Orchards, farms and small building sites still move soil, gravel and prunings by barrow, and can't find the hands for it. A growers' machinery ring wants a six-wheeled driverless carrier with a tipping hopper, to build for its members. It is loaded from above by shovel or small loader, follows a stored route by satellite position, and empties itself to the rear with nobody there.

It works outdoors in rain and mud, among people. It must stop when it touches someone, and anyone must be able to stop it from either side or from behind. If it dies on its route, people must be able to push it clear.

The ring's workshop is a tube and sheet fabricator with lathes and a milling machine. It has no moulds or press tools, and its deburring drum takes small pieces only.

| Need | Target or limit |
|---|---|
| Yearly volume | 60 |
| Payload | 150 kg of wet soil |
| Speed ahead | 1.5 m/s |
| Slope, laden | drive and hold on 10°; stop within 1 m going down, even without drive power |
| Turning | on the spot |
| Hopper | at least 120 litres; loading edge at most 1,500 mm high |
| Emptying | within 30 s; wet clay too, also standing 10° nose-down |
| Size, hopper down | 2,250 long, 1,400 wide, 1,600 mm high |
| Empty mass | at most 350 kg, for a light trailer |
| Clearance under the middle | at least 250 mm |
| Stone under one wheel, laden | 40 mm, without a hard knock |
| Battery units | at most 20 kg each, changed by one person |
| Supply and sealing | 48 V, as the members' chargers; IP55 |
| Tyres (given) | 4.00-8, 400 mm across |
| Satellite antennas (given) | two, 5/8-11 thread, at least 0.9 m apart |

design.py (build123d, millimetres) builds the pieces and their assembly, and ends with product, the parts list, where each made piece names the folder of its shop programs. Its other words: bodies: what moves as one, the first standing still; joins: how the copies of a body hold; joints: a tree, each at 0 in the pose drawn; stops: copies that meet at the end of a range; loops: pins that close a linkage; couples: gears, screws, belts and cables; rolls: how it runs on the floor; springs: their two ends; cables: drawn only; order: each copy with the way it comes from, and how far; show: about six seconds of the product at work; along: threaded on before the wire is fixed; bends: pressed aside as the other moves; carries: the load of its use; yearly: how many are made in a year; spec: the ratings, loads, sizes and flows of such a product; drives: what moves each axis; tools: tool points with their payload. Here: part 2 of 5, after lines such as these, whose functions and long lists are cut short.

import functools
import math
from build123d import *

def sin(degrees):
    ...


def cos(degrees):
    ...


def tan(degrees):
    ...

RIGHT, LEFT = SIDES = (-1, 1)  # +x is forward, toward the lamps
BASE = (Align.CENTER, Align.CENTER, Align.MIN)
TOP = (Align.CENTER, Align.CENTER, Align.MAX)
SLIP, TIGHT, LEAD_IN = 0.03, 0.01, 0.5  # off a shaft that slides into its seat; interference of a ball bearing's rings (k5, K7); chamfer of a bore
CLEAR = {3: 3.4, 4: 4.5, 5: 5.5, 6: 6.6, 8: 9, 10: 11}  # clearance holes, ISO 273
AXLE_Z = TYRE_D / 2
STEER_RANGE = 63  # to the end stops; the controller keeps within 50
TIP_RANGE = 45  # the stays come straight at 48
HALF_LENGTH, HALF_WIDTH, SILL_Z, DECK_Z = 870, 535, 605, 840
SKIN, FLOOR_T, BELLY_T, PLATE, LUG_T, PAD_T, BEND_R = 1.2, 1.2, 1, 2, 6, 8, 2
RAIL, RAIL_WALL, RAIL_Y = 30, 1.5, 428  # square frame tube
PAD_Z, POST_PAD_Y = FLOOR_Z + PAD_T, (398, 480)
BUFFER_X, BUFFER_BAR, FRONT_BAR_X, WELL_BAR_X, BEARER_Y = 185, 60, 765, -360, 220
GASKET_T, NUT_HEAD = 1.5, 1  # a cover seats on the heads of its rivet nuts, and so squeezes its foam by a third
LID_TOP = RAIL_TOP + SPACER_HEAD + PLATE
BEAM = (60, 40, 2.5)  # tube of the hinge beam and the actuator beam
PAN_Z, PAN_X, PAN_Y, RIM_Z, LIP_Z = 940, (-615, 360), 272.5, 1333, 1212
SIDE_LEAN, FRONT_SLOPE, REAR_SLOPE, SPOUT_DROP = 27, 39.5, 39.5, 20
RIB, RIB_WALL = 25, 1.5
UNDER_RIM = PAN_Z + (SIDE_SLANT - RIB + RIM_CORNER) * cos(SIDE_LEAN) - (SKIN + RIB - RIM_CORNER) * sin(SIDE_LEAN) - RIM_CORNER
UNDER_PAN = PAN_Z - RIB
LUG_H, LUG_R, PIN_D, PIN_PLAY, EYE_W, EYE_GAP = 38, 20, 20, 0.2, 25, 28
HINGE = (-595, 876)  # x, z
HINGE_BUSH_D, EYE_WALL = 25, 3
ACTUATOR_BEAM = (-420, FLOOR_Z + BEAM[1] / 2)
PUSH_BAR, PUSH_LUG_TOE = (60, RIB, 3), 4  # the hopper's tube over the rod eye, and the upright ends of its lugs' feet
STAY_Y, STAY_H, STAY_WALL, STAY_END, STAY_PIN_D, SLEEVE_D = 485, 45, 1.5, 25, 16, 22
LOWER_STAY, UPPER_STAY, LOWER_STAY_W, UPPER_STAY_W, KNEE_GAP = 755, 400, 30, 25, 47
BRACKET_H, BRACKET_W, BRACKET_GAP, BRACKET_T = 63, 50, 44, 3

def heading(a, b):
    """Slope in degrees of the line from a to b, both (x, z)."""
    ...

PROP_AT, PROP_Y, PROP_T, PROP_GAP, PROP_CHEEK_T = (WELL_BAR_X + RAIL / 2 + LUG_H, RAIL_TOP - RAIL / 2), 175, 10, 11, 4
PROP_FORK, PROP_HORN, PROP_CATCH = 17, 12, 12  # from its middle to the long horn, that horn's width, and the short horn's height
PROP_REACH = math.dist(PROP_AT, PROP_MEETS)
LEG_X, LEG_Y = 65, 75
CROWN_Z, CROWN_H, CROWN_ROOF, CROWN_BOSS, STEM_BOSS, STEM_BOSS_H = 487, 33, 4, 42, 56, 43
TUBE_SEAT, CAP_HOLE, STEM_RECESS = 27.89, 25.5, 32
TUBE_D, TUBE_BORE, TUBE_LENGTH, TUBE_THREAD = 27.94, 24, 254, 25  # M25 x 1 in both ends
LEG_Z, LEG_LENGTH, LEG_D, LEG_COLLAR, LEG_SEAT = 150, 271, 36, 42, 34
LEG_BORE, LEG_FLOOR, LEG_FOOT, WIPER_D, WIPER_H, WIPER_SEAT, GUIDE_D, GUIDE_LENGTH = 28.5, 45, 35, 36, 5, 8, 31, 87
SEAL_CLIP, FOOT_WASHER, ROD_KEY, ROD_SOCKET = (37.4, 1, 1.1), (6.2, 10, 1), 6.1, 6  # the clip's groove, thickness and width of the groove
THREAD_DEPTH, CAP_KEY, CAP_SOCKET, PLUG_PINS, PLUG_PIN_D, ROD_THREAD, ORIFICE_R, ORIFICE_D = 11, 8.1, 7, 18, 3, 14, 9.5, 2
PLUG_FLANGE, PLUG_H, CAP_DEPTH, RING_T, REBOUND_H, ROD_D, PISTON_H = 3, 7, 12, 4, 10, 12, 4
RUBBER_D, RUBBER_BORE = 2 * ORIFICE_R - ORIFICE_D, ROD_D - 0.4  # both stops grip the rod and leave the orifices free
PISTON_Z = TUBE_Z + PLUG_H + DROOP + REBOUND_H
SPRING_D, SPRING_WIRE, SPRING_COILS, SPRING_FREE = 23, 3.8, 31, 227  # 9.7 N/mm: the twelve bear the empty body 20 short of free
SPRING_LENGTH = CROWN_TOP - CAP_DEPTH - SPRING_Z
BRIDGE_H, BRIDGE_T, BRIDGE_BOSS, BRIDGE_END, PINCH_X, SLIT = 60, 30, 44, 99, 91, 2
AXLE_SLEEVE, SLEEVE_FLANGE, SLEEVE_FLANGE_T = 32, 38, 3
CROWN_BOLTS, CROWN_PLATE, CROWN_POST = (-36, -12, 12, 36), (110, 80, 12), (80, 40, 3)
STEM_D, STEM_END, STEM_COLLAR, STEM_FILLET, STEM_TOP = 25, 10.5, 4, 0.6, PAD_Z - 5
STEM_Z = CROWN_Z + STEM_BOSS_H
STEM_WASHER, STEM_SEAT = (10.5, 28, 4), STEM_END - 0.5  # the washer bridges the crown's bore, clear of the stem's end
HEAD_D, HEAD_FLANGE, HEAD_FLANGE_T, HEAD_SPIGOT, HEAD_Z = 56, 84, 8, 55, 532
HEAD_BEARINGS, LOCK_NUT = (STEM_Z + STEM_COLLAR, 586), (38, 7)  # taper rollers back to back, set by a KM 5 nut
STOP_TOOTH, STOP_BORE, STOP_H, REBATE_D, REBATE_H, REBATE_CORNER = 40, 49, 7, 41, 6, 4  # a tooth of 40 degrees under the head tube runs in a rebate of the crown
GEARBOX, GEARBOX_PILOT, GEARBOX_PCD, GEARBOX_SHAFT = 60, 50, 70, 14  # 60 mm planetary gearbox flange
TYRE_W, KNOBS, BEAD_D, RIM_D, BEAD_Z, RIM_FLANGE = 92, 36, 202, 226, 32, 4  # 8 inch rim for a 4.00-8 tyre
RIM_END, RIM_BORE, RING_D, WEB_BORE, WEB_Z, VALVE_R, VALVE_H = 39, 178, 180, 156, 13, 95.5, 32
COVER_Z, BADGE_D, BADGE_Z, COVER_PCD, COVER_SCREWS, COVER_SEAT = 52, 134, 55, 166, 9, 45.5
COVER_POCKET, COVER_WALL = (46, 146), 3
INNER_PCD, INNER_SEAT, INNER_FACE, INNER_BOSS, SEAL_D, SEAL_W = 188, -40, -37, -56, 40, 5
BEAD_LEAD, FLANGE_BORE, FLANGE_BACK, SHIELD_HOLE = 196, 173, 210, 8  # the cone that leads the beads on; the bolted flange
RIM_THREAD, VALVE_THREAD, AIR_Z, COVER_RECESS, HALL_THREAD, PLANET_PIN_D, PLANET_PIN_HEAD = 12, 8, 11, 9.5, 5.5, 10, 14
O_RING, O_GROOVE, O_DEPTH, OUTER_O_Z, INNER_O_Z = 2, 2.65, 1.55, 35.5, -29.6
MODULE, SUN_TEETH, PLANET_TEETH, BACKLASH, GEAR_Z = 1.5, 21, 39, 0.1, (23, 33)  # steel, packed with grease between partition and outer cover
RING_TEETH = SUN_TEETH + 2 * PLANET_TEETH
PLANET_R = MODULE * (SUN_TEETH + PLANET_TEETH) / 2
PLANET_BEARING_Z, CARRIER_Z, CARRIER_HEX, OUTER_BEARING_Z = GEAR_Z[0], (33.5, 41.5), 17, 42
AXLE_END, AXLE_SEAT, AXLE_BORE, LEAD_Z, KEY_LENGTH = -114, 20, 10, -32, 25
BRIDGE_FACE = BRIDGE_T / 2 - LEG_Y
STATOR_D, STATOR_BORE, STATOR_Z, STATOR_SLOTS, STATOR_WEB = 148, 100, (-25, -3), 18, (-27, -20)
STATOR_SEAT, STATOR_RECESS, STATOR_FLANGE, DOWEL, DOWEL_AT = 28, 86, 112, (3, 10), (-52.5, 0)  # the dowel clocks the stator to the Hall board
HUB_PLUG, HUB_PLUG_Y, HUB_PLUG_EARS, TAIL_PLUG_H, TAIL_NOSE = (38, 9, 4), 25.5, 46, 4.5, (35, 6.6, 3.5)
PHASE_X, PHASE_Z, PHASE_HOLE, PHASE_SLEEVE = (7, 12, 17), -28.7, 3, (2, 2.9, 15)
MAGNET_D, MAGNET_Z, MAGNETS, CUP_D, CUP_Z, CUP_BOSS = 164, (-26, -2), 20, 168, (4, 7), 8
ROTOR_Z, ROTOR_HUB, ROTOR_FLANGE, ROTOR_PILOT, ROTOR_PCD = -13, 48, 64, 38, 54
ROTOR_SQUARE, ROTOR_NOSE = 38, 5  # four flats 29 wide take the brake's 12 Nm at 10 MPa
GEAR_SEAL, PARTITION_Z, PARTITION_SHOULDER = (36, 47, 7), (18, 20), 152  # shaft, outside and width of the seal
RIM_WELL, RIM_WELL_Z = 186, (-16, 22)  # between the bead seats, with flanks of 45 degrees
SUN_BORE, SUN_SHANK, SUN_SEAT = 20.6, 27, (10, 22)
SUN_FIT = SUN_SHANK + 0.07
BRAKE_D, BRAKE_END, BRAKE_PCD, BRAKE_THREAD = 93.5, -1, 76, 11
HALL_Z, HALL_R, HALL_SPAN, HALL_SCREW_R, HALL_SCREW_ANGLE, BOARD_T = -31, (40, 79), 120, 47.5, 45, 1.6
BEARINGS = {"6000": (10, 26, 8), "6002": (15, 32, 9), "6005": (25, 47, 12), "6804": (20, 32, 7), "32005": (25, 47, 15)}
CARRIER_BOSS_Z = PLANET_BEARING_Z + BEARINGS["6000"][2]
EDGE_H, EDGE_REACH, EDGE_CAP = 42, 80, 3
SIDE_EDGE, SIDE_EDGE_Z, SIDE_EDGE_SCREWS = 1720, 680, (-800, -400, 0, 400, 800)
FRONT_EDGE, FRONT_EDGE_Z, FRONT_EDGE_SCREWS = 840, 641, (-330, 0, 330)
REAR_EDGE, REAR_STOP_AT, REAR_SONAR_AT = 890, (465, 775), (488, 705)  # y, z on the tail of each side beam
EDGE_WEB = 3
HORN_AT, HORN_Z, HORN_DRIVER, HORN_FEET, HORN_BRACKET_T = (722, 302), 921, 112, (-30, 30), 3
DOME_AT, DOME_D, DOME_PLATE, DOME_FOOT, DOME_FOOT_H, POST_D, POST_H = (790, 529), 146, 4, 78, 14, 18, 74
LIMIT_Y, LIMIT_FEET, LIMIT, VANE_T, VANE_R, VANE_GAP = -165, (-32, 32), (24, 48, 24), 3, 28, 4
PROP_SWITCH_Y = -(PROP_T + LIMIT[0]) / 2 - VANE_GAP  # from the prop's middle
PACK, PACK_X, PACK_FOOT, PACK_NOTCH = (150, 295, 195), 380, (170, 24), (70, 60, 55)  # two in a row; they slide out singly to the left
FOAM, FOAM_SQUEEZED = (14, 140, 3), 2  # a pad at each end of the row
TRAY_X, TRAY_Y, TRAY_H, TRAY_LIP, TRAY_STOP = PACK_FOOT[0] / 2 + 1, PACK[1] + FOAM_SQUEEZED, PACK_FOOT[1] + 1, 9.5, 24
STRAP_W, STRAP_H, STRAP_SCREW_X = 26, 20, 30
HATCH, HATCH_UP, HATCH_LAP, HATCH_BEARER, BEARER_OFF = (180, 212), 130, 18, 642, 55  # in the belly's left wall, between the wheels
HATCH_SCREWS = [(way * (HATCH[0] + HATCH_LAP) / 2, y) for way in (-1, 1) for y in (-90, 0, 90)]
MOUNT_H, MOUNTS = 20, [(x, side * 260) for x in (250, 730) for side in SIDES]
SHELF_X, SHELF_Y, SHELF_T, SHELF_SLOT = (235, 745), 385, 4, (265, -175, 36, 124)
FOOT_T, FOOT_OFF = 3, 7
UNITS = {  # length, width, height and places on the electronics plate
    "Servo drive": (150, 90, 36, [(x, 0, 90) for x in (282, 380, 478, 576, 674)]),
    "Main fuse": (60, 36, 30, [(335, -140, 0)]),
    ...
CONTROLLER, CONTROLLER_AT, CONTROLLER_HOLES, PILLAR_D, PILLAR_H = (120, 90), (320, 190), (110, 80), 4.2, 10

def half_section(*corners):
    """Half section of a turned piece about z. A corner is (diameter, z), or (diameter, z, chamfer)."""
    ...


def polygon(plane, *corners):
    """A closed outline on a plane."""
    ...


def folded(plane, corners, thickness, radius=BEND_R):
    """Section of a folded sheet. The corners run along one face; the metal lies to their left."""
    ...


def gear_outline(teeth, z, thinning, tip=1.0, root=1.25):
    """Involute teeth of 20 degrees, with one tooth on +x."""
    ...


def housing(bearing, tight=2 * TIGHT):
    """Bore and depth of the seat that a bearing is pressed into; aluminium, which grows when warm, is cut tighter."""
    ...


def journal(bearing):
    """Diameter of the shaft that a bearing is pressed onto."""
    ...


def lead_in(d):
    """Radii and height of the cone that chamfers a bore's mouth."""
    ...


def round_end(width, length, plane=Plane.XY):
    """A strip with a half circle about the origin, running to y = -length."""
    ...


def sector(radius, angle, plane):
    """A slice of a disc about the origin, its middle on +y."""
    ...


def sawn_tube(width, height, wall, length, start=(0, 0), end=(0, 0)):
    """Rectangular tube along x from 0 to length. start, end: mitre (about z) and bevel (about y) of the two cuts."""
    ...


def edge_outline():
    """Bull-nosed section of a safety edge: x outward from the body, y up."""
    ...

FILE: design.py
def make_push_lug():
    """Its origin is the pin; its foot spans the push bar and is welded into both of that tube's webs."""
    half, toe = PUSH_BAR[0] / 2, PUSH_LUG_TOE - LUG_H
    flank = heading((0, 0), (half, toe)) + math.degrees(math.acos(LUG_R / math.hypot(half, toe)))
    with BuildPart() as lug:
        with BuildSketch():
            with BuildLine():
                nose = CenterArc((0, 0), LUG_R, flank, 180 - 2 * flank)
                Polyline(nose @ 1, (-half, toe), (-half, -LUG_H), (half, -LUG_H), (half, toe), nose @ 0)
            make_face()
        extrude(amount=LUG_T, dir=(0, 0, 1))
        with Locations((0, 0, LUG_T)):
            Hole((PIN_D + PIN_PLAY) / 2)
    return lug.part


def make_hinge_eye():
    drop = UNDER_PAN - HINGE[1]
    with BuildPart() as eye:
        add(sawn_tube(2 * LUG_R, EYE_W, EYE_WALL, drop + LUG_R))
        with Locations((drop, 0, EYE_W / 2)):
            Hole(HINGE_BUSH_D / 2)
    return eye.part


def make_switch_vane():
    """Its origin is the hinge. It hangs from the rearmost floor tube, and its tip comes beside the tip switch at the end of the range."""
    top, tip = UNDER_PAN - HINGE[1], 270 - TIP_RANGE
    with BuildPart() as vane:
        with BuildSketch() as outline:
            add(polygon(Plane.XY, (10, top), (-10, top), (-VANE_R, 0), (VANE_R * cos(tip), VANE_R * sin(tip)), (10, 10)))
            fillet([v for v in outline.vertices() if v.Y < top - 1], 2)
        extrude(amount=VANE_T, dir=(0, 0, 1))
    return vane.part


def make_dome_plate():
    with BuildPart() as plate:
        extrude(round_end(DOME_FOOT + 2, DOME_AT[1] - PAN_Y - (UNDER_RIM - PAN_Z) * tan(SIDE_LEAN) - SKIN / cos(SIDE_LEAN)), DOME_PLATE)
        with Locations((0, 0, DOME_PLATE)):
            Hole(CLEAR[8] / 2)
    return plate.part


def make_prop():
    """Its origin is the pin. The short horn passes under the prop bar, and the long one comes to lie on it."""
    half, back = RAIL / 2, PROP_FORK + PROP_HORN
    notch = round(PROP_REACH) - PROP_FORK - PROP_CATCH - 3
    with BuildPart() as prop:
        with BuildSketch():
            add(polygon(Plane.XY, (0, -half), (notch - 30, -half), (notch - 10, -back), (PROP_REACH + 10, -back), (PROP_REACH + 10, -PROP_FORK), (notch + PROP_FORK, -PROP_FORK),
                        (notch, 0), (notch + PROP_CATCH, PROP_CATCH), (notch + PROP_CATCH, half + 3), (notch - 10, half + 3), (notch - 30, half), (0, half)))
            Circle(LUG_R)
            Circle((PIN_D + PIN_PLAY) / 2, mode=Mode.SUBTRACT)
        extrude(amount=PROP_T, dir=(0, 0, 1))
    return prop.part


def make_prop_cheek():
    """Its origin is the prop's pin. It stands on the actuator beam, so the prop pushes on what the actuator pulls; the well bar only keeps it upright."""
    face = ACTUATOR_BEAM[0] + BEAM[0] / 2 - PROP_AT[0]
    top = ACTUATOR_BEAM[1] + BEAM[1] / 2 - PROP_AT[1]
    with BuildPart() as cheek:
        with BuildSketch():
            with BuildLine():
                nose = CenterArc((0, 0), LUG_R, -25, 125)
                Polyline(nose @ 1, (-LUG_H, RAIL / 2 - 2), (-LUG_H, -RAIL / 2), (-LUG_H - 12, -RAIL / 2), (face - 30, top), (face, top), (face, top - 30), (face + 6, top - 30), nose @ 0)
            make_face()
            Circle((PIN_D + PIN_PLAY) / 2, mode=Mode.SUBTRACT)
        extrude(amount=PROP_CHEEK_T, dir=(0, 0, 1))
    return cheek.part


def make_prop_rest():
    """Hangs under a well bearer and carries the prop's switch; its origin lies under the prop."""
    start, end = PROP_SWITCH_Y - LIMIT[0] / 2, BEARER_Y + RAIL / 2 - PROP_Y
    with BuildPart() as rest:
        with BuildSketch():
            with Locations((0, (start + end) / 2)):
                RectangleRounded(84, end - start, 5)
            with Locations([(x, PROP_SWITCH_Y) for x in LIMIT_FEET]):
                Circle(RIVET_NUT[5][0] / 2, mode=Mode.SUBTRACT)
        extrude(amount=BRACKET_T)
    return rest.part


# ================================================================ Stays and pins
def make_stay_bracket():
    """Its origin is the pin, which lies along y."""
    half = BRACKET_GAP / 2 + BRACKET_T
    with BuildPart() as bracket:
        corners = [(-half, BRACKET_W / 2), (-half, -BRACKET_H), (half, -BRACKET_H), (half, BRACKET_W / 2)]
        extrude(folded(Plane.YZ, corners, BRACKET_T, BRACKET_T), BRACKET_W / 2, both=True)
        extrude(round_end(BRACKET_W, BRACKET_H, Plane.XZ), half, both=True, mode=Mode.INTERSECT)
        with Locations(Plane.XZ):
            Hole((STAY_PIN_D + PIN_PLAY) / 2)
    return bracket.part


def make_lower_stay():
    with BuildPart() as stay:
        add(sawn_tube(LOWER_STAY_W, STAY_H, STAY_WALL, STAY_END + LOWER_STAY - KNEE_GAP))
        with Locations(Plane.XZ):
            with Locations((STAY_END, 0)):
                Hole(SLEEVE_D / 2)
    return stay.part


def make_upper_stay():
    with BuildPart() as stay:
        add(sawn_tube(UPPER_STAY_W, STAY_H, STAY_WALL, UPPER_STAY + 2 * STAY_END))
        with Locations(Plane.XZ):
            with Locations((STAY_END, 0), (STAY_END + UPPER_STAY, 0)):
                Hole(SLEEVE_D / 2)
    return stay.part


def make_knee_cheek():
    with BuildPart() as cheek:
        with BuildSketch() as outline:
            with Locations((-20, 0)):
                Rectangle(100, 58)
            fillet(outline.vertices().group_by(Axis.X)[-1], 20)
            fillet(outline.vertices().group_by(Axis.X)[0], 3)
            Circle((STAY_PIN_D + PIN_PLAY) / 2, mode=Mode.SUBTRACT)
        extrude(amount=BRACKET_T)
    return cheek.part


def plain_bush(bore, outside, length):
    """Pressed into its eye, with 0.1 of play on the pin; z = 0 is its middle."""
    with BuildPart() as bush:
        revolve(half_section((bore + 0.1, -length / 2, 0.4), (outside + 0.07, -length / 2, 0.5), (outside + 0.07, length / 2, 0.5), (bore + 0.1, length / 2, 0.4)), Axis.Z)
    return bush.part


def make_hinge_bush():
    return plain_bush(PIN_D, HINGE_BUSH_D, EYE_GAP - 1)


def make_stay_sleeve():
    return plain_bush(STAY_PIN_D, SLEEVE_D, BRACKET_GAP - 1)


def make_knee_sleeve():
    return plain_bush(STAY_PIN_D, SLEEVE_D, LOWER_STAY_W - 1)


CIRCLIP = {16: (15.2, 1.0, 1.1), 20: (19, 1.2, 1.5)}  # DIN 471: groove, thickness, width of the groove
HINGE_GRIP, STAY_GRIP, KNEE_GRIP, PROP_GRIP = EYE_GAP + 2 * LUG_T, BRACKET_GAP + 2 * BRACKET_T, LOWER_STAY_W + 2 * BRACKET_T, PROP_GAP + 2 * PROP_CHEEK_T
END_PLAY = 0.4


def headed_pin(d, grip, head, knurl):
    """z = 0 is under the head, where a knurl keeps it from turning in the first lug; a circlip holds the far end."""
    groove, _, width = CIRCLIP[d]
    start, seat = -grip - END_PLAY, d + PIN_PLAY + 0.08
    with BuildPart() as pin:
        revolve(half_section((0, 4), (head, 4, 1), (head, 0), (seat, 0), (seat, 0.5 - knurl), (d, -knurl), (d, start), (groove, start), (groove, start - width),
                             (d, start - width), (d, start - 5, 1), (0, start - 5)), Axis.Z)
    return pin.part


def make_hinge_pin():
    return headed_pin(PIN_D, HINGE_GRIP, 29, LUG_T)


def make_prop_pin():
    return headed_pin(PIN_D, PROP_GRIP, 29, PROP_CHEEK_T)


def make_stay_pin():
    return headed_pin(STAY_PIN_D, STAY_GRIP, 29, BRACKET_T)


def make_knee_pin():
    return headed_pin(STAY_PIN_D, KNEE_GRIP, 34, BRACKET_T)


# ================================================================ Fork and steering
def make_steering_crown():
    """z = 0 is its underside, the stem stands on the z axis and +y is inboard."""
    legs = [(side * LEG_X, LEG_Y) for side in SIDES]
    with BuildPart() as crown:
        with BuildSketch() as plan:
            Circle(STEM_BOSS / 2)
            for leg in legs:
                with Locations((leg[0] / 2, leg[1] / 2)):
                    Rectangle(math.hypot(*leg), 26, rotation=heading((0, 0), leg))
            with Locations(legs):
                Circle(CROWN_BOSS / 2)
            fillet([v for v in plan.vertices() if v.Y > -10 and abs(abs(v.Y * LEG_X - abs(v.X) * LEG_Y) / math.hypot(LEG_X, LEG_Y) - 13) < 0.01], 7)
        extrude(amount=CROWN_H)
        Cylinder(STEM_BOSS / 2, STEM_BOSS_H, align=BASE)
        with BuildSketch(Plane.XY.offset(STEM_BOSS_H)) as rebate:  # its ends are the steering's stops
            add(sector(STEM_BOSS, STOP_TOOTH + 2 * STEER_RANGE, Plane.XY))
            Circle(REBATE_D / 2, mode=Mode.SUBTRACT)
            fillet([v for v in rebate.vertices() if math.hypot(v.X, v.Y) < STEM_BOSS / 2], REBATE_CORNER)
        extrude(amount=REBATE_H, dir=(0, 0, -1), mode=Mode.SUBTRACT)
        with Locations(Rot(180, 0, 0)):
            CounterBoreHole(STEM_D / 2, STEM_RECESS / 2, STEM_SEAT)
        with Locations((0, 0, STEM_BOSS_H)):
            Cone(*lead_in(STEM_D), align=TOP, mode=Mode.SUBTRACT)
        Box(8, STEM_D / 2 + 3.3, STEM_BOSS_H, align=(Align.CENTER, Align.MIN, Align.MIN), mode=Mode.SUBTRACT)  # keyway, DIN 6885
        with Locations([Pos(*leg) * Rot(180, 0, 0) for leg in legs]):
            CounterBoreHole(CAP_HOLE / 2, TUBE_SEAT / 2, CROWN_H - CROWN_ROOF)
            Cone(*lead_in(TUBE_SEAT), align=TOP, mode=Mode.SUBTRACT)
    return crown.part


def make_middle_crown():
    with BuildPart() as crown:
        with BuildSketch():
            SlotCenterToCenter(2 * LEG_X, CROWN_BOSS)
        extrude(amount=CROWN_H)
        with Locations([Pos(side * LEG_X, 0) * Rot(180, 0, 0) for side in SIDES]):
            CounterBoreHole(CAP_HOLE / 2, TUBE_SEAT / 2, CROWN_H - CROWN_ROOF)
            Cone(*lead_in(TUBE_SEAT), align=TOP, mode=Mode.SUBTRACT)
        with Locations(Plane.XZ.offset(CROWN_BOSS / 2)):
            with Locations([(x, CROWN_H / 2) for x in CROWN_BOLTS]):
                Hole(CLEAR[6] / 2)
            with Locations([(side * LEG_X, CROWN_H / 2) for side in SIDES]):
                Hole(3, CROWN_BOSS / 2)  # M6
    return crown.part


def make_fork_tube():
    with BuildPart() as tube:
        revolve(half_section((TUBE_THREAD, 0), (TUBE_D, 0, 0.5), (TUBE_D, TUBE_LENGTH, 0.5), (TUBE_THREAD, TUBE_LENGTH), (TUBE_THREAD, TUBE_LENGTH - THREAD_DEPTH),
                             (TUBE_BORE, TUBE_LENGTH - THREAD_DEPTH), (TUBE_BORE, THREAD_DEPTH), (TUBE_THREAD, THREAD_DEPTH)), Axis.Z)
    return tube.part


def make_fork_cap():
    """Draws the tube up against the crown's roof and seats the spring; z = 0 is the crown's top."""
    with BuildPart() as cap:
        revolve(half_section((0, 4), (34, 4, 1), (34, 0), (23.4, 0), (23.4, -2), (TUBE_THREAD, -2), (TUBE_THREAD, -CAP_DEPTH, 0.8), (14, -CAP_DEPTH),
                             (14, -CAP_DEPTH - 8, 1), (0, -CAP_DEPTH - 8)), Axis.Z)
        with Locations((0, 0, 4)):
            Hole(4, CAP_SOCKET + 3)
        with BuildSketch(Plane.XY.offset(4)):
            RegularPolygon(CAP_KEY / 2, 6, major_radius=False)  # 8 mm key
        extrude(amount=-CAP_SOCKET, mode=Mode.SUBTRACT)
    return cap.part


def make_tube_plug():
    with BuildPart() as plug:
        revolve(half_section((ROD_D + 0.2, -PLUG_FLANGE, 0.4), (TUBE_D - 0.5, -PLUG_FLANGE, 0.5), (TUBE_D - 0.5, 0), (23.4, 0), (23.4, 2), (TUBE_THREAD, 2),
                             (TUBE_THREAD, PLUG_H, 0.8), (ROD_D + 0.2, PLUG_H)), Axis.Z)
        with Locations((0, 0, PLUG_H)):
            with PolarLocations(PLUG_PINS / 2, 2):
                Hole(PLUG_PIN_D / 2)  # for a pin spanner
    return plug.part


ROD_LENGTH = PISTON_Z - LEG_Z - LEG_FLOOR


def make_damper_rod():
    """Each leg holds 45 ml of fork oil, which the piston's orifices and the plug's holes throttle. A key in its top holds it for the foot screw."""
    top = ROD_LENGTH + PISTON_H
    with BuildPart() as rod:
        revolve(half_section((0, ROD_THREAD + 4), (5, ROD_THREAD + 4), (5, ROD_THREAD), (6, ROD_THREAD), (6, 0), (ROD_D, 0, 0.4), (ROD_D, ROD_LENGTH),
                             (TUBE_BORE - 0.3, ROD_LENGTH, 0.5), (TUBE_BORE - 0.3, top, 0.5), (14, top), (14, top + 8, 1), (0, top + 8)), Axis.Z)
        with Locations((0, 0, top)):
            with PolarLocations(ORIFICE_R, 2):
                Hole(ORIFICE_D / 2, PISTON_H)
        with Locations((0, 0, top + 8)):
            Hole(3, ROD_SOCKET + 3)
        with BuildSketch(Plane.XY.offset(top + 8)):
            RegularPolygon(ROD_KEY / 2, 6, major_radius=False)  # 6 mm key
        extrude(amount=-ROD_SOCKET, mode=Mode.SUBTRACT)
    return rod.part


def make_fork_spring():
    with BuildPart() as spring:
        Cylinder(SPRING_D / 2, SPRING_LENGTH, align=BASE)
        Cylinder(SPRING_D / 2 - SPRING_WIRE, SPRING_LENGTH, align=BASE, mode=Mode.SUBTRACT)
    return spring.part


def make_stop_ring():
    with BuildPart() as ring:
        Cylinder(RUBBER_D / 2, RING_T, align=BASE)
        Cylinder(RUBBER_BORE / 2, RING_T, align=BASE, mode=Mode.SUBTRACT)
    return ring.part


def make_rebound_buffer():
    """Rubber of 90 Shore A under the piston: it catches the wheel when that drops off a step."""
    with BuildPart() as buffer:
        Cylinder(RUBBER_D / 2, REBOUND_H, align=BASE)
        Cylinder(RUBBER_BORE / 2, REBOUND_H, align=BASE, mode=Mode.SUBTRACT)
    return buffer.part


LEG_SHOULDER = AXLE_Z + BRIDGE_H / 2 - LEG_Z
GUIDE_Z = LEG_LENGTH - WIPER_SEAT - GUIDE_LENGTH


def make_fork_leg():
    """A clip in its mouth keeps the seal in, and the seal the guide bush."""
    seat, (groove, _, width) = LEG_LENGTH - WIPER_SEAT, SEAL_CLIP
    clip = seat + WIPER_H
    with BuildPart() as leg:
        revolve(half_section((11, 0), (LEG_SEAT - SLIP, 0, 1), (LEG_SEAT - SLIP, LEG_SHOULDER), (LEG_D, LEG_SHOULDER), (LEG_D, LEG_LENGTH - 50), (LEG_COLLAR, LEG_LENGTH - 42),
                             (LEG_COLLAR, LEG_LENGTH, 1), (WIPER_D, LEG_LENGTH, 0.5), (WIPER_D, clip + width), (groove, clip + width), (groove, clip), (WIPER_D, clip),
                             (WIPER_D, seat), (GUIDE_D, seat, 0.5), (GUIDE_D, GUIDE_Z), (LEG_BORE, GUIDE_Z),
                             (LEG_BORE, LEG_FLOOR), (CLEAR[6], LEG_FLOOR), (CLEAR[6], LEG_FOOT), (11, LEG_FOOT)), Axis.Z)
    return leg.part


def make_guide_bush():
    """Tight down to -15 C; pressed in, its bore closes by as much as it is over size."""
    bore, outside = TUBE_D + 0.26, GUIDE_D + 0.1
    with BuildPart() as bush:
        revolve(half_section((bore, 0), (outside, 0, 0.5), (outside, GUIDE_LENGTH), (bore, GUIDE_LENGTH, 0.5)), Axis.Z)
    return bush.part


def make_axle_bridge():
    """Clamps both legs and carries the axle's sleeve, which lies along y."""
    legs = [(side * LEG_X, 0) for side in SIDES]
    with BuildPart() as bridge:
        with BuildSketch() as plan:
            RectangleRounded(2 * BRIDGE_END, BRIDGE_T, 1)
            with Locations(legs):
                Circle(BRIDGE_BOSS / 2)
            fillet([v for v in plan.vertices() if abs(v.X) < LEG_X and abs(abs(v.Y) - BRIDGE_T / 2) < 0.01], 10)
            fillet([v for v in plan.vertices() if LEG_X < abs(v.X) < PINCH_X and abs(abs(v.Y) - BRIDGE_T / 2) < 0.01], 10)
            with Locations(legs):
                Circle(LEG_SEAT / 2, mode=Mode.SUBTRACT)
            with Locations([(side * BRIDGE_END, 0) for side in SIDES]):
                Rectangle(2 * (BRIDGE_END - LEG_X), SLIT, mode=Mode.SUBTRACT)
        extrude(amount=BRIDGE_H / 2, both=True)
        with Locations(Plane.XZ.offset(BRIDGE_T / 2)):
            CounterBoreHole(AXLE_SLEEVE / 2, SLEEVE_FLANGE / 2 + 0.25, SLEEVE_FLANGE_T)
            with Locations((0, 0, -SLEEVE_FLANGE_T)):
                Cone(*lead_in(AXLE_SLEEVE), align=TOP, mode=Mode.SUBTRACT)
        with Locations([(x, y, BRIDGE_H / 2) for x, y in legs]):
            Cone(*lead_in(LEG_SEAT), align=TOP, mode=Mode.SUBTRACT)
        with Locations([Pos(side * PINCH_X, BRIDGE_T / 2) * Rot(-90, 0, 0) for side in SIDES]):
            CounterBoreHole(4, CLEAR[8] / 2, BRIDGE_T / 2)  # M8 beyond the slit
            Cylinder(7, BRIDGE_T, align=BASE, mode=Mode.SUBTRACT)  # spot face
    return bridge.part


def make_axle_sleeve():
    """Takes the axle's shoulder, key and washer on steel; pressed into the bridge, it holds 300 Nm. The nut is tightened to 60 Nm. z = 0 is its outboard face."""
    seat = AXLE_SLEEVE + 0.07
    with BuildPart() as sleeve:
        revolve(half_section((AXLE_SEAT, -BRIDGE_T), (seat, -BRIDGE_T, 0.5), (seat, -SLEEVE_FLANGE_T), (SLEEVE_FLANGE, -SLEEVE_FLANGE_T), (SLEEVE_FLANGE, 0, 0.5), (AXLE_SEAT, 0, 0.3)), Axis.Z)
        Box(AXLE_SEAT / 2 + 2.8, 6, BRIDGE_T, align=(Align.MIN, Align.CENTER, Align.MAX), mode=Mode.SUBTRACT)  # keyway, DIN 6885
    return sleeve.part


STEM_KEY_Z, STEM_KEY, STEM_SOCKET, STEM_KEYWAY, STEM_THREAD = -16, 25, 30, 20, 20  # middle and length of the crown's key; depths of the holes
LOCK_NUT_Z = HEAD_BEARINGS[1] + BEARINGS["32005"][2]
STEM_RELIEF, RELIEF_W = 22.8, 2.65


def make_stem():
    """z = 0 is the crown's top face. The lower cone is pressed on, the upper one slides under the lock nut; the gearbox's shaft is keyed into its top."""
    low, top, cone, nut = STEM_END - STEM_BOSS_H, STEM_TOP - STEM_Z, STEM_COLLAR + BEARINGS["32005"][2], LOCK_NUT_Z - STEM_Z - 0.5
    seat, shank = journal("32005"), STEM_D - SLIP
    with BuildPart() as stem:
        revolve(half_section((0, low + STEM_THREAD + 5), (8.5, low + STEM_THREAD + 5), (8.5, low + STEM_THREAD), (10, low + STEM_THREAD), (10, low),
                             (shank, low, 1), (shank, 0), (31, 0), (31, STEM_COLLAR), (seat, STEM_COLLAR), (seat, cone), (shank, cone + 1),
                             (shank, nut - RELIEF_W), (STEM_RELIEF, nut - RELIEF_W), (STEM_RELIEF, nut), (shank, nut), (shank, top, 1), (GEARBOX_SHAFT + 0.02, top, 0.5),
                             (GEARBOX_SHAFT + 0.02, top - STEM_SOCKET), (0, top - STEM_SOCKET)), Axis.Z)
        fillet([edge for edge in stem.edges().filter_by(GeomType.CIRCLE).filter_by_position(Axis.Z, -0.1, STEM_COLLAR + 0.1) if edge.radius < 13], STEM_FILLET)
        with BuildSketch(Plane.XZ.offset(-STEM_D / 2)):
            with Locations((0, STEM_KEY_Z)):
                SlotOverall(STEM_KEY, 8, rotation=90)
        extrude(amount=4, mode=Mode.SUBTRACT)
        with Locations((0, 0, top)):
            Box(GEARBOX_SHAFT / 2 + 2.3, 5, STEM_KEYWAY, align=(Align.MIN, Align.CENTER, Align.MAX), mode=Mode.SUBTRACT)
    return stem.part


def make_head_tube():
    """z = 0 is the floor's underside."""
    outer, width = housing("32005", 4 * TIGHT)
    low, top = HEAD_Z - SILL_Z, PAD_Z - SILL_Z - 0.2
    lower, upper = HEAD_BEARINGS[0] + width - SILL_Z, HEAD_BEARINGS[1] - SILL_Z
    with BuildPart() as head:
        revolve(half_section((outer, low, 0.5), (HEAD_D, low), (HEAD_D, -HEAD_FLANGE_T), (HEAD_FLANGE, -HEAD_FLANGE_T, 1), (HEAD_FLANGE, 0, 0.5), (HEAD_SPIGOT, 0),
                             (HEAD_SPIGOT, top, 0.8), (GEARBOX_PILOT + 0.04, top, 0.5), (GEARBOX_PILOT + 0.04, top - 4), (outer, top - 4, 0.5), (outer, upper), (42, upper),
                             (42, lower), (outer, lower)), Axis.Z)
        with BuildSketch(Plane.XY.offset(low)):  # stop tooth
            add(sector(HEAD_D / 2, STOP_TOOTH, Plane.XY))
            Circle(STOP_BORE / 2, mode=Mode.SUBTRACT)
        extrude(amount=STOP_H, dir=(0, 0, -1))
        with PolarLocations(GEARBOX_PCD / 2, 4, 45):
            Hole(CLEAR[6] / 2)
    return head.part

# ================================================================ Hub motor
def make_axle():
    """Fixed and hollow: the wires come in from the socket in its end, and leave by the cross hole. The stator carrier's seat is knurled.
    The bearings, whose inner rings stand still, slide on with retaining compound, so nothing is pressed through their balls."""
    seat = BRIDGE_FACE - BRIDGE_T + 1
    end = OUTER_BEARING_Z + BEARINGS["6002"][2]
    hub, rotor, tip = [BEARINGS[name][0] - SLIP for name in ("6005", "6804", "6002")]
    with BuildPart() as axle:
        revolve(half_section((AXLE_BORE, AXLE_END, 0.5), (16, AXLE_END, 1), (16, seat - 3.15), (13.8, seat - 3.15), (13.8, seat), (AXLE_SEAT - SLIP, seat, 0.5),
                             (AXLE_SEAT - SLIP, BRIDGE_FACE), (hub, BRIDGE_FACE, 0.5), (hub, INNER_FACE), (31.5, INNER_FACE), (31.5, STATOR_WEB[0]),
                             (STATOR_SEAT, STATOR_WEB[0]), (STATOR_SEAT, STATOR_WEB[1], 0.5), (23.5, STATOR_WEB[1]), (23.5, ROTOR_Z), (rotor, ROTOR_Z),
                             (rotor, OUTER_BEARING_Z, 1), (tip, OUTER_BEARING_Z), (tip, end, 0.5), (0, end), (0, LEAD_Z + 5), (AXLE_BORE, LEAD_Z + 5)), Axis.Z)
        with BuildSketch(Plane.XY.offset(CARRIER_Z[0])):
            Circle(12)
            RegularPolygon(CARRIER_HEX / 2, 6, major_radius=False, mode=Mode.SUBTRACT)
        extrude(amount=OUTER_BEARING_Z - CARRIER_Z[0], mode=Mode.SUBTRACT)
        with BuildSketch(Plane.XZ.offset(-AXLE_SEAT / 2)):
            with Locations((0, -LEG_Y)):
                SlotOverall(KEY_LENGTH, 6, rotation=90)
        extrude(amount=3.5, mode=Mode.SUBTRACT)
        with Locations(Pos(0, 0, LEAD_Z) * Rot(-90, 0, 0)):
            Cylinder(4, 20, align=BASE, mode=Mode.SUBTRACT)
    return axle.part


def make_rim():
    """Barrel of the hub with the outer bead flange; the other flange is bolted on, so the tyre slides on and off while the motor stays shut."""
    flange, (start, end), flank = BEAD_Z + RIM_FLANGE, RIM_WELL_Z, (BEAD_D - RIM_WELL) / 2
    with BuildPart() as rim:
        revolve(half_section((RIM_BORE, -BEAD_Z, 0.5), (BEAD_D, -BEAD_Z, 1), (BEAD_D, start), (RIM_WELL, start + flank), (RIM_WELL, end - flank), (BEAD_D, end),
                             (BEAD_D, BEAD_Z), (RIM_D, BEAD_Z, 1), (RIM_D, flange, 1), (BEAD_D + 2, flange), (BEAD_D + 2, RIM_END, 0.5), (RING_D, RIM_END, 0.8),
                             (RING_D, GEAR_Z[0]), (WEB_BORE, GEAR_Z[0], 0.5), (WEB_BORE, PARTITION_Z[0]), (PARTITION_SHOULDER, PARTITION_Z[0]),
                             (PARTITION_SHOULDER, WEB_Z), (RIM_BORE, WEB_Z)), Axis.Z)
        with Locations((0, 0, GEAR_Z[0])):
            with PolarLocations(COVER_PCD / 2, COVER_SCREWS):
                Hole(2.5, GEAR_Z[0] - WEB_Z)  # M5
        with Locations(Pos(0, 0, -BEAD_Z) * Rot(180, 0, 0)):
            with PolarLocations(INNER_PCD / 2, 6):
                CounterBoreHole(2.1, 2.5, RIM_THREAD, RIM_THREAD + 3)  # M5
            with PolarLocations(INNER_PCD / 2, 3, -30):
                CounterBoreHole(1.65, 2, RIM_THREAD, RIM_THREAD + 3)  # M4
        with Locations((0, VALVE_R, RIM_END)):
            CounterBoreHole(2.1, 2.5, VALVE_THREAD, RIM_END - AIR_Z)  # M5 for the valve, and its air way into the well
    return rim.part


GEAR_SEAL_Z = PARTITION_Z[1] - GEAR_SEAL[2]


def make_hub_partition():
    """Keeps the gears' grease from motor and brake. It is bonded all round in the rim, under the ring gear, and its lip seal runs on the rotor hub."""
    (shaft, seat, _), (low, high), outside, top = GEAR_SEAL, PARTITION_Z, WEB_BORE - 0.1, GEAR_Z[0] - 0.1
    with BuildPart() as partition:
        revolve(half_section((shaft + 5, GEAR_SEAL_Z - 1), (seat + 7, GEAR_SEAL_Z - 1, 0.5), (seat + 7, low), (outside, low, 0.5), (outside, top), (outside - 3.4, top),
                             (outside - 3.4, high), (seat, high, 0.5), (seat, GEAR_SEAL_Z), (shaft + 5, GEAR_SEAL_Z)), Axis.Z)
    return partition.part


def make_rim_flange():
    """The inboard bead flange; its large holes clear the inner cover's own screws."""
    back, flange = INNER_SEAT - RIM_FLANGE, -BEAD_Z - RIM_FLANGE
    with BuildPart() as ring:
        revolve(half_section((FLANGE_BORE, back), (FLANGE_BACK, back, 1), (FLANGE_BACK, flange), (RIM_D, flange, 1), (RIM_D, -BEAD_Z, 1), (BEAD_D + 0.1, -BEAD_Z, 0.5),
                             (BEAD_D + 0.1, INNER_SEAT), (FLANGE_BORE, INNER_SEAT)), Axis.Z)
        with PolarLocations(INNER_PCD / 2, 6):
            Hole(CLEAR[5] / 2)
        with PolarLocations(INNER_PCD / 2, 3, 30):
            Hole(SHIELD_HOLE / 2)
    return ring.part


def make_outer_cover():
    outer, width = housing("6002")
    pilot, groove, seat = RING_D - 0.1, RING_D - 2 * O_DEPTH, OUTER_BEARING_Z + width + END_PLAY
    low, high = OUTER_O_Z - O_GROOVE / 2, OUTER_O_Z + O_GROOVE / 2
    with BuildPart() as cover:
        revolve(half_section((0, BADGE_Z), (BADGE_D, BADGE_Z), (BADGE_D + 8, COVER_Z), (pilot, COVER_Z, 1.2), (pilot, high), (groove, high), (groove, low), (pilot, low),
                             (pilot, GEAR_Z[1], 0.4), (WEB_BORE, GEAR_Z[1]), (WEB_BORE, OUTER_BEARING_Z + 1), (outer, OUTER_BEARING_Z + 1, 0.5), (outer, seat),
                             (27, seat), (27, seat + 1), (0, seat + 1)), Axis.Z)
        with BuildSketch(Plane.XY.offset(COVER_Z - COVER_WALL)):
            Circle(COVER_POCKET[1] / 2)
            Circle(COVER_POCKET[0] / 2, mode=Mode.SUBTRACT)
        extrude(amount=GEAR_Z[1] - COVER_Z, mode=Mode.SUBTRACT)
        with Locations((0, 0, COVER_Z)):
            with PolarLocations(COVER_PCD / 2, COVER_SCREWS):
                CounterBoreHole(CLEAR[5] / 2, COVER_RECESS / 2, COVER_Z - COVER_SEAT)
    return cover.part


def make_inner_cover():
    outer, width = housing("6005")
    pilot, groove = RIM_BORE - 0.1, RIM_BORE - 2 * O_DEPTH
    low, high = INNER_O_Z - O_GROOVE / 2, INNER_O_Z + O_GROOVE / 2
    with BuildPart() as cover:
        revolve(half_section((SEAL_D, INNER_BOSS, 0.5), (60, INNER_BOSS, 1), (60, -46), (120, -41), (168, -41), (172, INNER_SEAT), (BEAD_LEAD, INNER_SEAT),
                             (BEAD_D, -BEAD_Z - 1.5), (BEAD_D, -BEAD_Z), (pilot, -BEAD_Z), (pilot, low), (groove, low), (groove, high), (pilot, high), (pilot, -27, 0.4),
                             (170, -27), (170, INNER_FACE), (outer, INNER_FACE, 0.5), (outer, INNER_FACE - width), (36, INNER_FACE - width), (36, INNER_BOSS + SEAL_W),
                             (SEAL_D, INNER_BOSS + SEAL_W)), Axis.Z)
        with PolarLocations(INNER_PCD / 2, 6):
            Hole(CLEAR[5] / 2)
        with PolarLocations(INNER_PCD / 2, 3, 30):
            Hole(CLEAR[4] / 2)
    return cover.part


def ring_teeth():
    return gear_outline(RING_TEETH, GEAR_Z[0], -BACKLASH, tip=1.25, root=1.0)


def make_ring_gear():
    with BuildPart() as ring:
        revolve(half_section((0, GEAR_Z[0]), (RING_D - 0.15, GEAR_Z[0], 0.6), (RING_D - 0.15, GEAR_Z[1], 0.6), (0, GEAR_Z[1])), Axis.Z)
        extrude(ring_teeth(), GEAR_Z[1] - GEAR_Z[0], dir=(0, 0, 1), mode=Mode.SUBTRACT)
        with PolarLocations(COVER_PCD / 2, COVER_SCREWS):
            Hole(CLEAR[5] / 2)
    return ring.part


def make_planet():
    """Hardened to 50 HRC: at the motor's peak its teeth bear 70 MPa at the root and 670 on the flank. Its shoulder lies outboard of the bearing."""
    outer, _ = housing("6000", TIGHT)
    with BuildPart() as planet:
        extrude(gear_outline(PLANET_TEETH, GEAR_Z[0], BACKLASH), GEAR_Z[1] - GEAR_Z[0], dir=(0, 0, 1))
        revolve(half_section((0, GEAR_Z[0]), (outer + 1, GEAR_Z[0]), (outer, GEAR_Z[0] + 0.5), (outer, CARRIER_BOSS_Z), (22, CARRIER_BOSS_Z), (22, GEAR_Z[1]),
                             (0, GEAR_Z[1])), Axis.Z, mode=Mode.SUBTRACT)
    return planet.part


def make_planet_pin():
    with BuildPart() as pin:
        revolve(half_section((0, PLANET_BEARING_Z - 2), (PLANET_PIN_HEAD, PLANET_BEARING_Z - 2, 0.5), (PLANET_PIN_HEAD, PLANET_BEARING_Z),
                             (journal("6000"), PLANET_BEARING_Z), (journal("6000"), CARRIER_Z[1], 0.6), (0, CARRIER_Z[1])), Axis.Z)
    return pin.part


def make_planet_carrier():
    """Fixed on the axle's hexagon: there is no freewheel, so the wheel drives and brakes both ways."""
    with BuildPart() as carrier:
        with BuildSketch(Plane.XY.offset(CARRIER_Z[0])) as plan:
            Circle(22)
            with PolarLocations(PLANET_R / 2, 3):
                SlotCenterToCenter(PLANET_R, 22)
            fillet([v for v in plan.vertices() if abs(math.hypot(v.X, v.Y) - 22) < 0.01], 8)
            RegularPolygon(CARRIER_HEX / 2 - 0.01, 6, major_radius=False, mode=Mode.SUBTRACT)
        extrude(amount=CARRIER_Z[1] - CARRIER_Z[0])
        with Locations((0, 0, CARRIER_BOSS_Z)):
            with PolarLocations(PLANET_R, 3):
                Cylinder(PLANET_PIN_HEAD / 2, CARRIER_Z[0] - CARRIER_BOSS_Z, align=BASE)
                Hole((PLANET_PIN_D - 0.03) / 2)
    return carrier.part


def make_rotor_hub():
    """Goes on before the cup, with the brake released: its nose centres the disc, in sight, and leads the square in. Its two sealed bearings close the way along the axle."""
    outer, width = housing("6804", TIGHT)
    seat, pilot, land = ROTOR_Z + 2 * width, ROTOR_PILOT - SLIP, GEAR_SEAL[0]
    with BuildPart() as hub:
        revolve(half_section((outer, ROTOR_Z, 0.5), (ROTOR_SQUARE - 2, ROTOR_Z), (ROTOR_HUB, ROTOR_Z + ROTOR_NOSE), (ROTOR_HUB, 0), (ROTOR_FLANGE, 0, 0.5),
                             (ROTOR_FLANGE, CUP_Z[0], 0.5), (pilot, CUP_Z[0]), (pilot, CUP_BOSS), (land, CUP_BOSS + 1), (land, SUN_SEAT[1] - 2), (land - 2, SUN_SEAT[1]),
                             (SUN_SHANK, SUN_SEAT[1], 0.5), (SUN_SHANK, SUN_SEAT[0]), (24, SUN_SEAT[0]), (24, seat + 0.5), (28, seat + 0.5), (28, seat), (outer, seat)), Axis.Z)
        with BuildSketch(Plane.XY.offset(ROTOR_Z)):  # a square drives the brake disc
            Circle(ROTOR_FLANGE / 2)
            Rectangle(ROTOR_SQUARE, ROTOR_SQUARE, mode=Mode.SUBTRACT)
        extrude(amount=BRAKE_END - ROTOR_Z, mode=Mode.SUBTRACT)
        with PolarLocations(ROTOR_PCD / 2, 3):
            Hole(2)  # M4
    return hub.part


def make_sun():
    """Its shank is thinner than the teeth's roots, so the hob runs right through, and stays soft when they are hardened. Pressed into the rotor hub, it holds 100 Nm."""
    teeth = GEAR_Z[0]
    with BuildPart() as sun:
        extrude(gear_outline(SUN_TEETH, teeth, BACKLASH), GEAR_Z[1] - teeth, dir=(0, 0, 1))
        revolve(half_section((0, SUN_SEAT[0]), (SUN_FIT, SUN_SEAT[0], 0.5), (SUN_FIT, teeth), (0, teeth)), Axis.Z)
        Hole(SUN_BORE / 2)
    return sun.part


VENT_PCD, VENT_D = 110, 20


def make_rotor_cup():
    with BuildPart() as cup:
        revolve(half_section((MAGNET_D + 0.1, MAGNET_Z[0], 0.5), (CUP_D, MAGNET_Z[0], 0.4), (CUP_D, CUP_Z[1], 2), (ROTOR_FLANGE + 2, CUP_Z[1]), (ROTOR_FLANGE, CUP_BOSS),
                             (ROTOR_PILOT, CUP_BOSS), (ROTOR_PILOT, CUP_Z[0], 0.4), (MAGNET_D - 6, CUP_Z[0]), (MAGNET_D - 6, MAGNET_Z[1]), (MAGNET_D + 0.1, MAGNET_Z[1])), Axis.Z)
        with PolarLocations(ROTOR_PCD / 2, 3):
            Hole(CLEAR[4] / 2)
        with PolarLocations(VENT_PCD / 2, 3, 60):
            Hole(VENT_D / 2)
    return cup.part


HALL_SCREWS = [(HALL_SCREW_R * sin(side * HALL_SCREW_ANGLE), HALL_SCREW_R * cos(HALL_SCREW_ANGLE)) for side in SIDES]
BRAKE_LEAD, BRAKE_LEAD_D = (0, 37), 8
PLUG_SCREWS = [(side * HUB_PLUG_EARS / 2, HUB_PLUG_Y) for side in SIDES]


def make_stator_carrier():
    """Pressed on in a jig that takes its dowel and the axle's keyseat. The phases lie in sleeved holes through its flange, away from the turning cover."""
    bore, pocket = STATOR_SEAT - 0.08, BRAKE_D + 1.5
    with BuildPart() as carrier:
        revolve(half_section((bore, STATOR_WEB[0], 0.5), (STATOR_RECESS, STATOR_WEB[0]), (STATOR_RECESS, HALL_Z), (STATOR_FLANGE, HALL_Z, 0.5), (STATOR_FLANGE, STATOR_Z[0]),
                             (STATOR_BORE - 0.06, STATOR_Z[0]), (STATOR_BORE - 0.06, STATOR_Z[1], 0.8), (pocket, STATOR_Z[1]), (pocket, STATOR_WEB[1]),
                             (bore, STATOR_WEB[1])), Axis.Z)
        with PolarLocations(BRAKE_PCD / 2, 3, 30):
            Hole(CLEAR[4] / 2)
        with Locations(BRAKE_LEAD):
            Hole(BRAKE_LEAD_D / 2)
        with Locations(PLUG_SCREWS):
            Hole(1.5)  # M3
        with Locations(DOWEL_AT):
            Hole(DOWEL[0] / 2 - TIGHT)
        with Locations([Pos(x, STATOR_FLANGE / 2, PHASE_Z) * Rot(-90, 0, 0) for x in PHASE_X]):
            Hole(PHASE_HOLE / 2, STATOR_FLANGE / 2 - HUB_PLUG_Y)
        with Locations([Pos(x, y, HALL_Z) * Rot(180, 0, 0) for x, y in HALL_SCREWS]):
            CounterBoreHole(1.25, 1.5, HALL_THREAD, HALL_THREAD + 2.5)  # M3
    return carrier.part


def make_hall_board():
    """A crescent about the origin, its middle on +y."""
    with BuildPart() as board:
        with BuildSketch():
            with BuildLine():
                inner, outer = [CenterArc((0, 0), r, 90 - HALL_SPAN / 2, HALL_SPAN) for r in HALL_R]
                Line(inner @ 0, outer @ 0)
                Line(inner @ 1, outer @ 1)
            make_face()
            with Locations(HALL_SCREWS):
                Circle(1.6, mode=Mode.SUBTRACT)
        extrude(amount=BOARD_T, dir=(0, 0, 1))
    return board.part


# ================================================================ Edges, antenna posts, batteries and electrics
def edge_rail_section():
    """A T that the rubber slides on, with a channel for the screw heads; x outward, y up."""
    half = [(0, 10), (5, 10), (5, 15), (9, 15), (9, 6), (EDGE_WEB, 6)]
    return half + [(x, -y) for x, y in half[::-1]]


def edge_rail(length, screws):
    with BuildPart() as rail:
        extrude(polygon(Plane.XY, *edge_rail_section()), length / 2, both=True)
        with Locations([Pos(0, 0, z) * Rot(0, 90, 0) for z in screws]):
            Hole(CLEAR[5] / 2)
    return rail.part


def make_side_edge_rail():
    return edge_rail(SIDE_EDGE - 2 * EDGE_CAP, SIDE_EDGE_SCREWS)


def make_front_edge_rail():
    return edge_rail(FRONT_EDGE - 2 * EDGE_CAP, FRONT_EDGE_SCREWS)


def make_rear_edge_rail():
    return edge_rail(REAR_EDGE - 2 * EDGE_CAP, FRONT_EDGE_SCREWS)


def make_edge_cap():
    with BuildPart() as cap:
        extrude(edge_outline(), EDGE_CAP, dir=(0, 0, 1))
    return cap.part


def make_dome_foot():
    with BuildPart() as foot:
        revolve(half_section((CLEAR[8], 0), (DOME_FOOT, 0), (DOME_FOOT, 4, 1), (40, 7), (24, DOME_FOOT_H), (CLEAR[8], DOME_FOOT_H)), Axis.Z)
    return foot.part


DOME_THREAD, DOME_PITCH, DOME_STUD = 15.875, 25.4 / 11, 16  # 5/8-11 UNC, as on survey antennas


def make_dome_post():
    with BuildPart() as post:
        revolve(half_section((0, DOME_STUD + 5), (6.8, DOME_STUD + 5), (6.8, DOME_STUD), (8, DOME_STUD), (8, 0),
                             (POST_D, 0, 0.5), (POST_D, POST_H), (12.6, POST_H), (12.6, POST_H + 4.15), (DOME_THREAD, POST_H + 4.15),
                             (DOME_THREAD, POST_H + DOME_STUD, 1.5), (0, POST_H + DOME_STUD)), Axis.Z)
    return post.part


def make_horn_bracket():
    sheet, height, width = HORN_BRACKET_T, HORN_Z - LID_TOP, 32
    half = HORN_DRIVER / 2 + 4 + sheet
    with BuildPart() as bracket:
        extrude(folded(Plane.YZ, [(-half, width / 2), (-half, -height), (half, -height), (half, width / 2)], sheet, sheet), width / 2, both=True)
        extrude(round_end(width, height, Plane.XZ), half, both=True, mode=Mode.INTERSECT)
        with Locations(Plane.XZ):
            Hole(CLEAR[6] / 2)
        with Locations([(0, y, sheet - height) for y in HORN_FEET]):
            Hole(CLEAR[5] / 2, sheet)
    return bracket.part


def make_hatch_bearer():
    """Carries the tray level with the hatch's sill."""
    return sawn_tube(RIB, RIB, RIB_WALL, HATCH_BEARER)


def make_battery_hatch():
    with BuildPart() as hatch:
        with BuildSketch():
            RectangleRounded(HATCH[0] + 2 * HATCH_LAP, HATCH[1] + 2 * HATCH_LAP, 10)
            with Locations(HATCH_SCREWS):
                Circle(CLEAR[5] / 2, mode=Mode.SUBTRACT)
        extrude(amount=SKIN)
    return hatch.part


def make_hatch_gasket():
    """Keeps the front wheel's spray off the plugs."""
    with BuildPart() as gasket:
        with BuildSketch():
            RectangleRounded(HATCH[0] + 2 * HATCH_LAP, HATCH[1] + 2 * HATCH_LAP, 10)
            RectangleRounded(*HATCH, 5, mode=Mode.SUBTRACT)
            with Locations(HATCH_SCREWS):
                Circle(RIVET_NUT[5][1] / 2 + 0.5, mode=Mode.SUBTRACT)
        extrude(amount=GASKET_T)
    return gasket.part


STRAP_SCREWS = [(way * STRAP_SCREW_X, TRAY_Y + STRAP_W / 2) for way in (-1, 1)]


def make_battery_tray():
    """A channel whose lips lie over the packs' feet, with a stop at its far end."""
    half, lip, height, end = TRAY_X + SKIN, TRAY_X - TRAY_LIP, TRAY_H + 2 * SKIN, TRAY_Y + SKIN
    with BuildPart() as tray:
        corners = [(-lip, height), (-half, height), (-half, 0), (half, 0), (half, height), (lip, height)]
        extrude(folded(Plane.XZ.offset(TRAY_Y - 6), corners, SKIN), 2 * TRAY_Y + STRAP_W - 6, dir=(0, 1, 0))
        extrude(folded(Plane.YZ, [(-end, TRAY_STOP), (-end, 0), (10 - end, 0)], SKIN), FOAM[1] / 2, both=True)
        with Locations(STRAP_SCREWS):
            Hole(CLINCH[6][0] / 2)
    return tray.part


def make_battery_strap():
    """A channel across the tray's open end, which presses its foam pad onto the row of packs."""
    half = STRAP_W / 2
    with BuildPart() as strap:
        extrude(folded(Plane.YZ, [(-half, STRAP_H), (-half, 0), (half, 0), (half, STRAP_H)], SKIN), PACK[0] / 2, both=True)
        with Locations([(x, 0) for x, _ in STRAP_SCREWS]):
            Hole(CLEAR[6] / 2)
    return strap.part


def make_battery_pad():
    with BuildPart() as pad:
        Box(*FOAM, align=BASE)
    return pad.part


UNIT_SCREWS = [(x + way * (length / 2 + FOOT_OFF) * cos(turn), y + way * (length / 2 + FOOT_OFF) * sin(turn))
               for length, _, _, places in UNITS.values() for x, y, turn in places for way in (-1, 1)]
PILLARS = [(CONTROLLER_AT[0] + a * CONTROLLER_HOLES[0] / 2, CONTROLLER_AT[1] + b * CONTROLLER_HOLES[1] / 2) for a in (-1, 1) for b in (-1, 1)]


def make_electronics_plate():
    with BuildPart() as plate:
        with BuildSketch():
            with Locations((sum(SHELF_X) / 2, 0)):
                RectangleRounded(SHELF_X[1] - SHELF_X[0], 2 * SHELF_Y, 12)
            with Locations(SHELF_SLOT[:2]):  # battery leads
                RectangleRounded(*SHELF_SLOT[2:], 15, mode=Mode.SUBTRACT)
            with Locations(MOUNTS):
                Circle(CLEAR[6] / 2, mode=Mode.SUBTRACT)
            with Locations(UNIT_SCREWS):
                Circle(2, mode=Mode.SUBTRACT)  # M4
            with Locations(PILLARS):
                Circle(PILLAR_D / 2, mode=Mode.SUBTRACT)
        extrude(amount=SHELF_T)
    return plate.part


def make_controller_board():
    with BuildPart() as board:
        with BuildSketch():
            RectangleRounded(*CONTROLLER, 3)
            with GridLocations(*CONTROLLER_HOLES, 2, 2):
                Circle(1.6, mode=Mode.SUBTRACT)
        extrude(amount=BOARD_T)
    return board.part


# ================================================================ Standard parts
CAP_HEAD = {4: (7, 3), 5: (8.5, 4), 6: (10, 5), 8: (13, 6)}  # ISO 4762: head, key
BUTTON_HEAD = {3: (5.7, 1.65, 2), 4: (7.6, 2.2, 2.5), 5: (9.5, 2.75, 3), 6: (10.5, 3.3, 4), 8: (14, 4.4, 5), 10: (17.5, 5.5, 6)}  # ISO 7380: head, height, key
THIN_NUT = {6: (10, 3.2), 10: (16, 5), 16: (24, 8), 20: (30, 10)}  # ISO 4035: flats, height
CLINCH = {5: (6.4, 8.7, 2), 6: (8.7, 11, 4)}  # hole, body, height
RIVET_NUT = {5: (7, 10, NUT_HEAD, 17, 12), 10: (13, 14.5, 0.7, 20, 20)}  # hole, head, its height, length and thread under it
BUFFER_STUD = 25


@functools.cache
def make_cap_screw(d, length):
    head, key = CAP_HEAD[d]
    with BuildPart() as screw:
        revolve(half_section((0, -length), (d, -length, 0.6), (d, 0), (head, 0), (head, d, 0.1 * d), (0, d)), Axis.Z)
        with BuildSketch(Plane.XY.offset(d)):
            RegularPolygon(key / 2, 6, major_radius=False)
        extrude(amount=-0.55 * d, mode=Mode.SUBTRACT)
    return screw.part


@functools.cache
def make_button_screw(d, length):
    head, height, key = BUTTON_HEAD[d]
    with BuildPart() as screw:
        with BuildSketch(Plane.XZ):
            with BuildLine():
                Polyline((0.65 * key, height), (0, height), (0, -length), (0.38 * d, -length), (d / 2, 0.12 * d - length), (d / 2, 0), (head / 2, 0), (head / 2, 0.15 * height))
                RadiusArc((0.65 * key, height), (head / 2, 0.15 * height), 0.6 * head)
            make_face()
        revolve(axis=Axis.Z)
        with BuildSketch(Plane.XY.offset(height)):
            RegularPolygon(key / 2, 6, major_radius=False)
        extrude(amount=-0.6 * height, mode=Mode.SUBTRACT)
    return screw.part


def make_set_screw(d, length):
    with BuildPart() as screw:
        revolve(half_section((0, -length), (d, -length, 0.12 * d), (d, 0), (0, 0)), Axis.Z)
        with BuildSketch():
            RegularPolygon(d / 4, 6, major_radius=False)
        extrude(amount=-d / 2, mode=Mode.SUBTRACT)
    return screw.part


def make_dowel(d, length):
    with BuildPart() as dowel:
        revolve(half_section((0, 0), (d, 0, 0.1 * d), (d, length, 0.1 * d), (0, length)), Axis.Z)
    return dowel.part


@functools.cache
def make_nut(d):
    flats, height = THIN_NUT[d]
    with BuildPart() as nut:
        with BuildSketch():
            RegularPolygon(flats / 2, 6, major_radius=False)
            Circle(d / 2, mode=Mode.SUBTRACT)
        extrude(amount=height)
    return nut.part


def make_axle_nut():
    """ISO 10511, with its nylon ring."""
    with BuildPart() as nut:
        with BuildSketch():
            RegularPolygon(12, 6, major_radius=False)
        extrude(amount=14.8)
        revolve(half_section((0, 14.8), (22.6, 14.8), (22.6, 19.6, 1.7), (0, 19.6)), Axis.Z)
        Hole(8)
    return nut.part


def make_lock_nut():
    """DIN 981; set to a light preload and held by threadlocker."""
    outside, height = LOCK_NUT
    with BuildPart() as nut:
        revolve(half_section((STEM_D, 0), (32, 0), (outside, 1.7), (outside, height), (STEM_D, height)), Axis.Z)
        with PolarLocations(outside / 2, 4):
            Box(4, 5, height, align=BASE, mode=Mode.SUBTRACT)
    return nut.part


@functools.cache
def make_washer(bore, outside, thickness):
    with BuildPart() as washer:
        revolve(half_section((bore, 0), (outside, 0), (outside, thickness), (bore, thickness)), Axis.Z)
    return washer.part


@functools.cache
def make_clinch_nut(d):
    hole, body, height = CLINCH[d]
    with BuildPart() as nut:
        revolve(half_section((d, -0.9), (hole, -0.9), (hole, 0), (body, 0), (body, height), (d, height)), Axis.Z)
    return nut.part


@functools.cache
def make_rivet_nut(d, spacer=0):
    """The small ones have a closed end, so that no water passes their thread."""
    hole, head, height, length, thread = RIVET_NUT[d]
    height = spacer or height
    with BuildPart() as nut:
        revolve(half_section((0, -length), (hole, -length, 0.4), (hole, 0), (head, 0), (head, height), (0, height)), Axis.Z)
        with Locations((0, 0, height)):
            Hole(d / 2, height + thread)
    return nut.part


@functools.cache
def make_bearing_ring(name, outer):
    bore, outside, width = BEARINGS[name]
    race = bore + 0.32 * (outside - bore)
    with BuildPart() as ring:
        if outer:
            revolve(half_section((race + 0.1, 0), (outside, 0, 0.3), (outside, width, 0.3), (race + 0.1, width)), Axis.Z)
        else:
            revolve(half_section((bore, 0), (race, 0), (race, width), (bore, width)), Axis.Z)
    return ring.part


def make_taper_ring(outer):
    """The cup, or the cone with its rollers and its seal; z = 0 is the cone's wide face."""
    bore, outside, width = BEARINGS["32005"]
    with BuildPart() as ring:
        if outer:
            revolve(half_section((43.5, 3.5), (outside, 3.5, 0.3), (outside, width, 0.3), (37.5, width)), Axis.Z)
        else:
            revolve(half_section((bore, 0, 0.7), (outside - 0.2, 0), (outside - 0.2, 2), (43.4, 3.5), (37.4, width), (bore, width)), Axis.Z)
    return ring.part


@functools.cache
def make_circlip(d):
    groove, thickness, _ = CIRCLIP[d]
    with BuildPart() as clip:
        with BuildSketch():
            Circle(groove / 2 + 2.6)
            with Locations([(groove / 2 + 2, side * 3.2) for side in SIDES]):
                Circle(2.2)
                Circle(0.9, mode=Mode.SUBTRACT)
            Circle(groove / 2, mode=Mode.SUBTRACT)
            Rectangle(d, 2.4, align=(Align.MIN, Align.CENTER), mode=Mode.SUBTRACT)
        extrude(amount=thickness)
    return clip.part


def make_seal_clip():
    groove, thickness, _ = SEAL_CLIP
    with BuildPart() as clip:
        with BuildSketch():
            Circle(groove / 2)
            Circle(groove / 2 - 2.2, mode=Mode.SUBTRACT)
            Rectangle(groove, 8, align=(Align.MIN, Align.CENTER), mode=Mode.SUBTRACT)
        extrude(amount=thickness)
    return clip.part


def make_key(width, height, length):
    """DIN 6885 A; its length lies along y."""
    with BuildPart() as key:
        with BuildSketch():
            SlotOverall(length, width, rotation=90)
        extrude(amount=height)
    return key.part


def make_o_ring(bore):
    with BuildPart() as ring:
        Torus(bore / 2 + O_RING / 2, O_RING / 2)
    return ring.part


SEAL_OVER, LIP_UNDER = 0.2, 1.2  # as moulded, a seal is larger than its seat and its lip smaller than its shaft
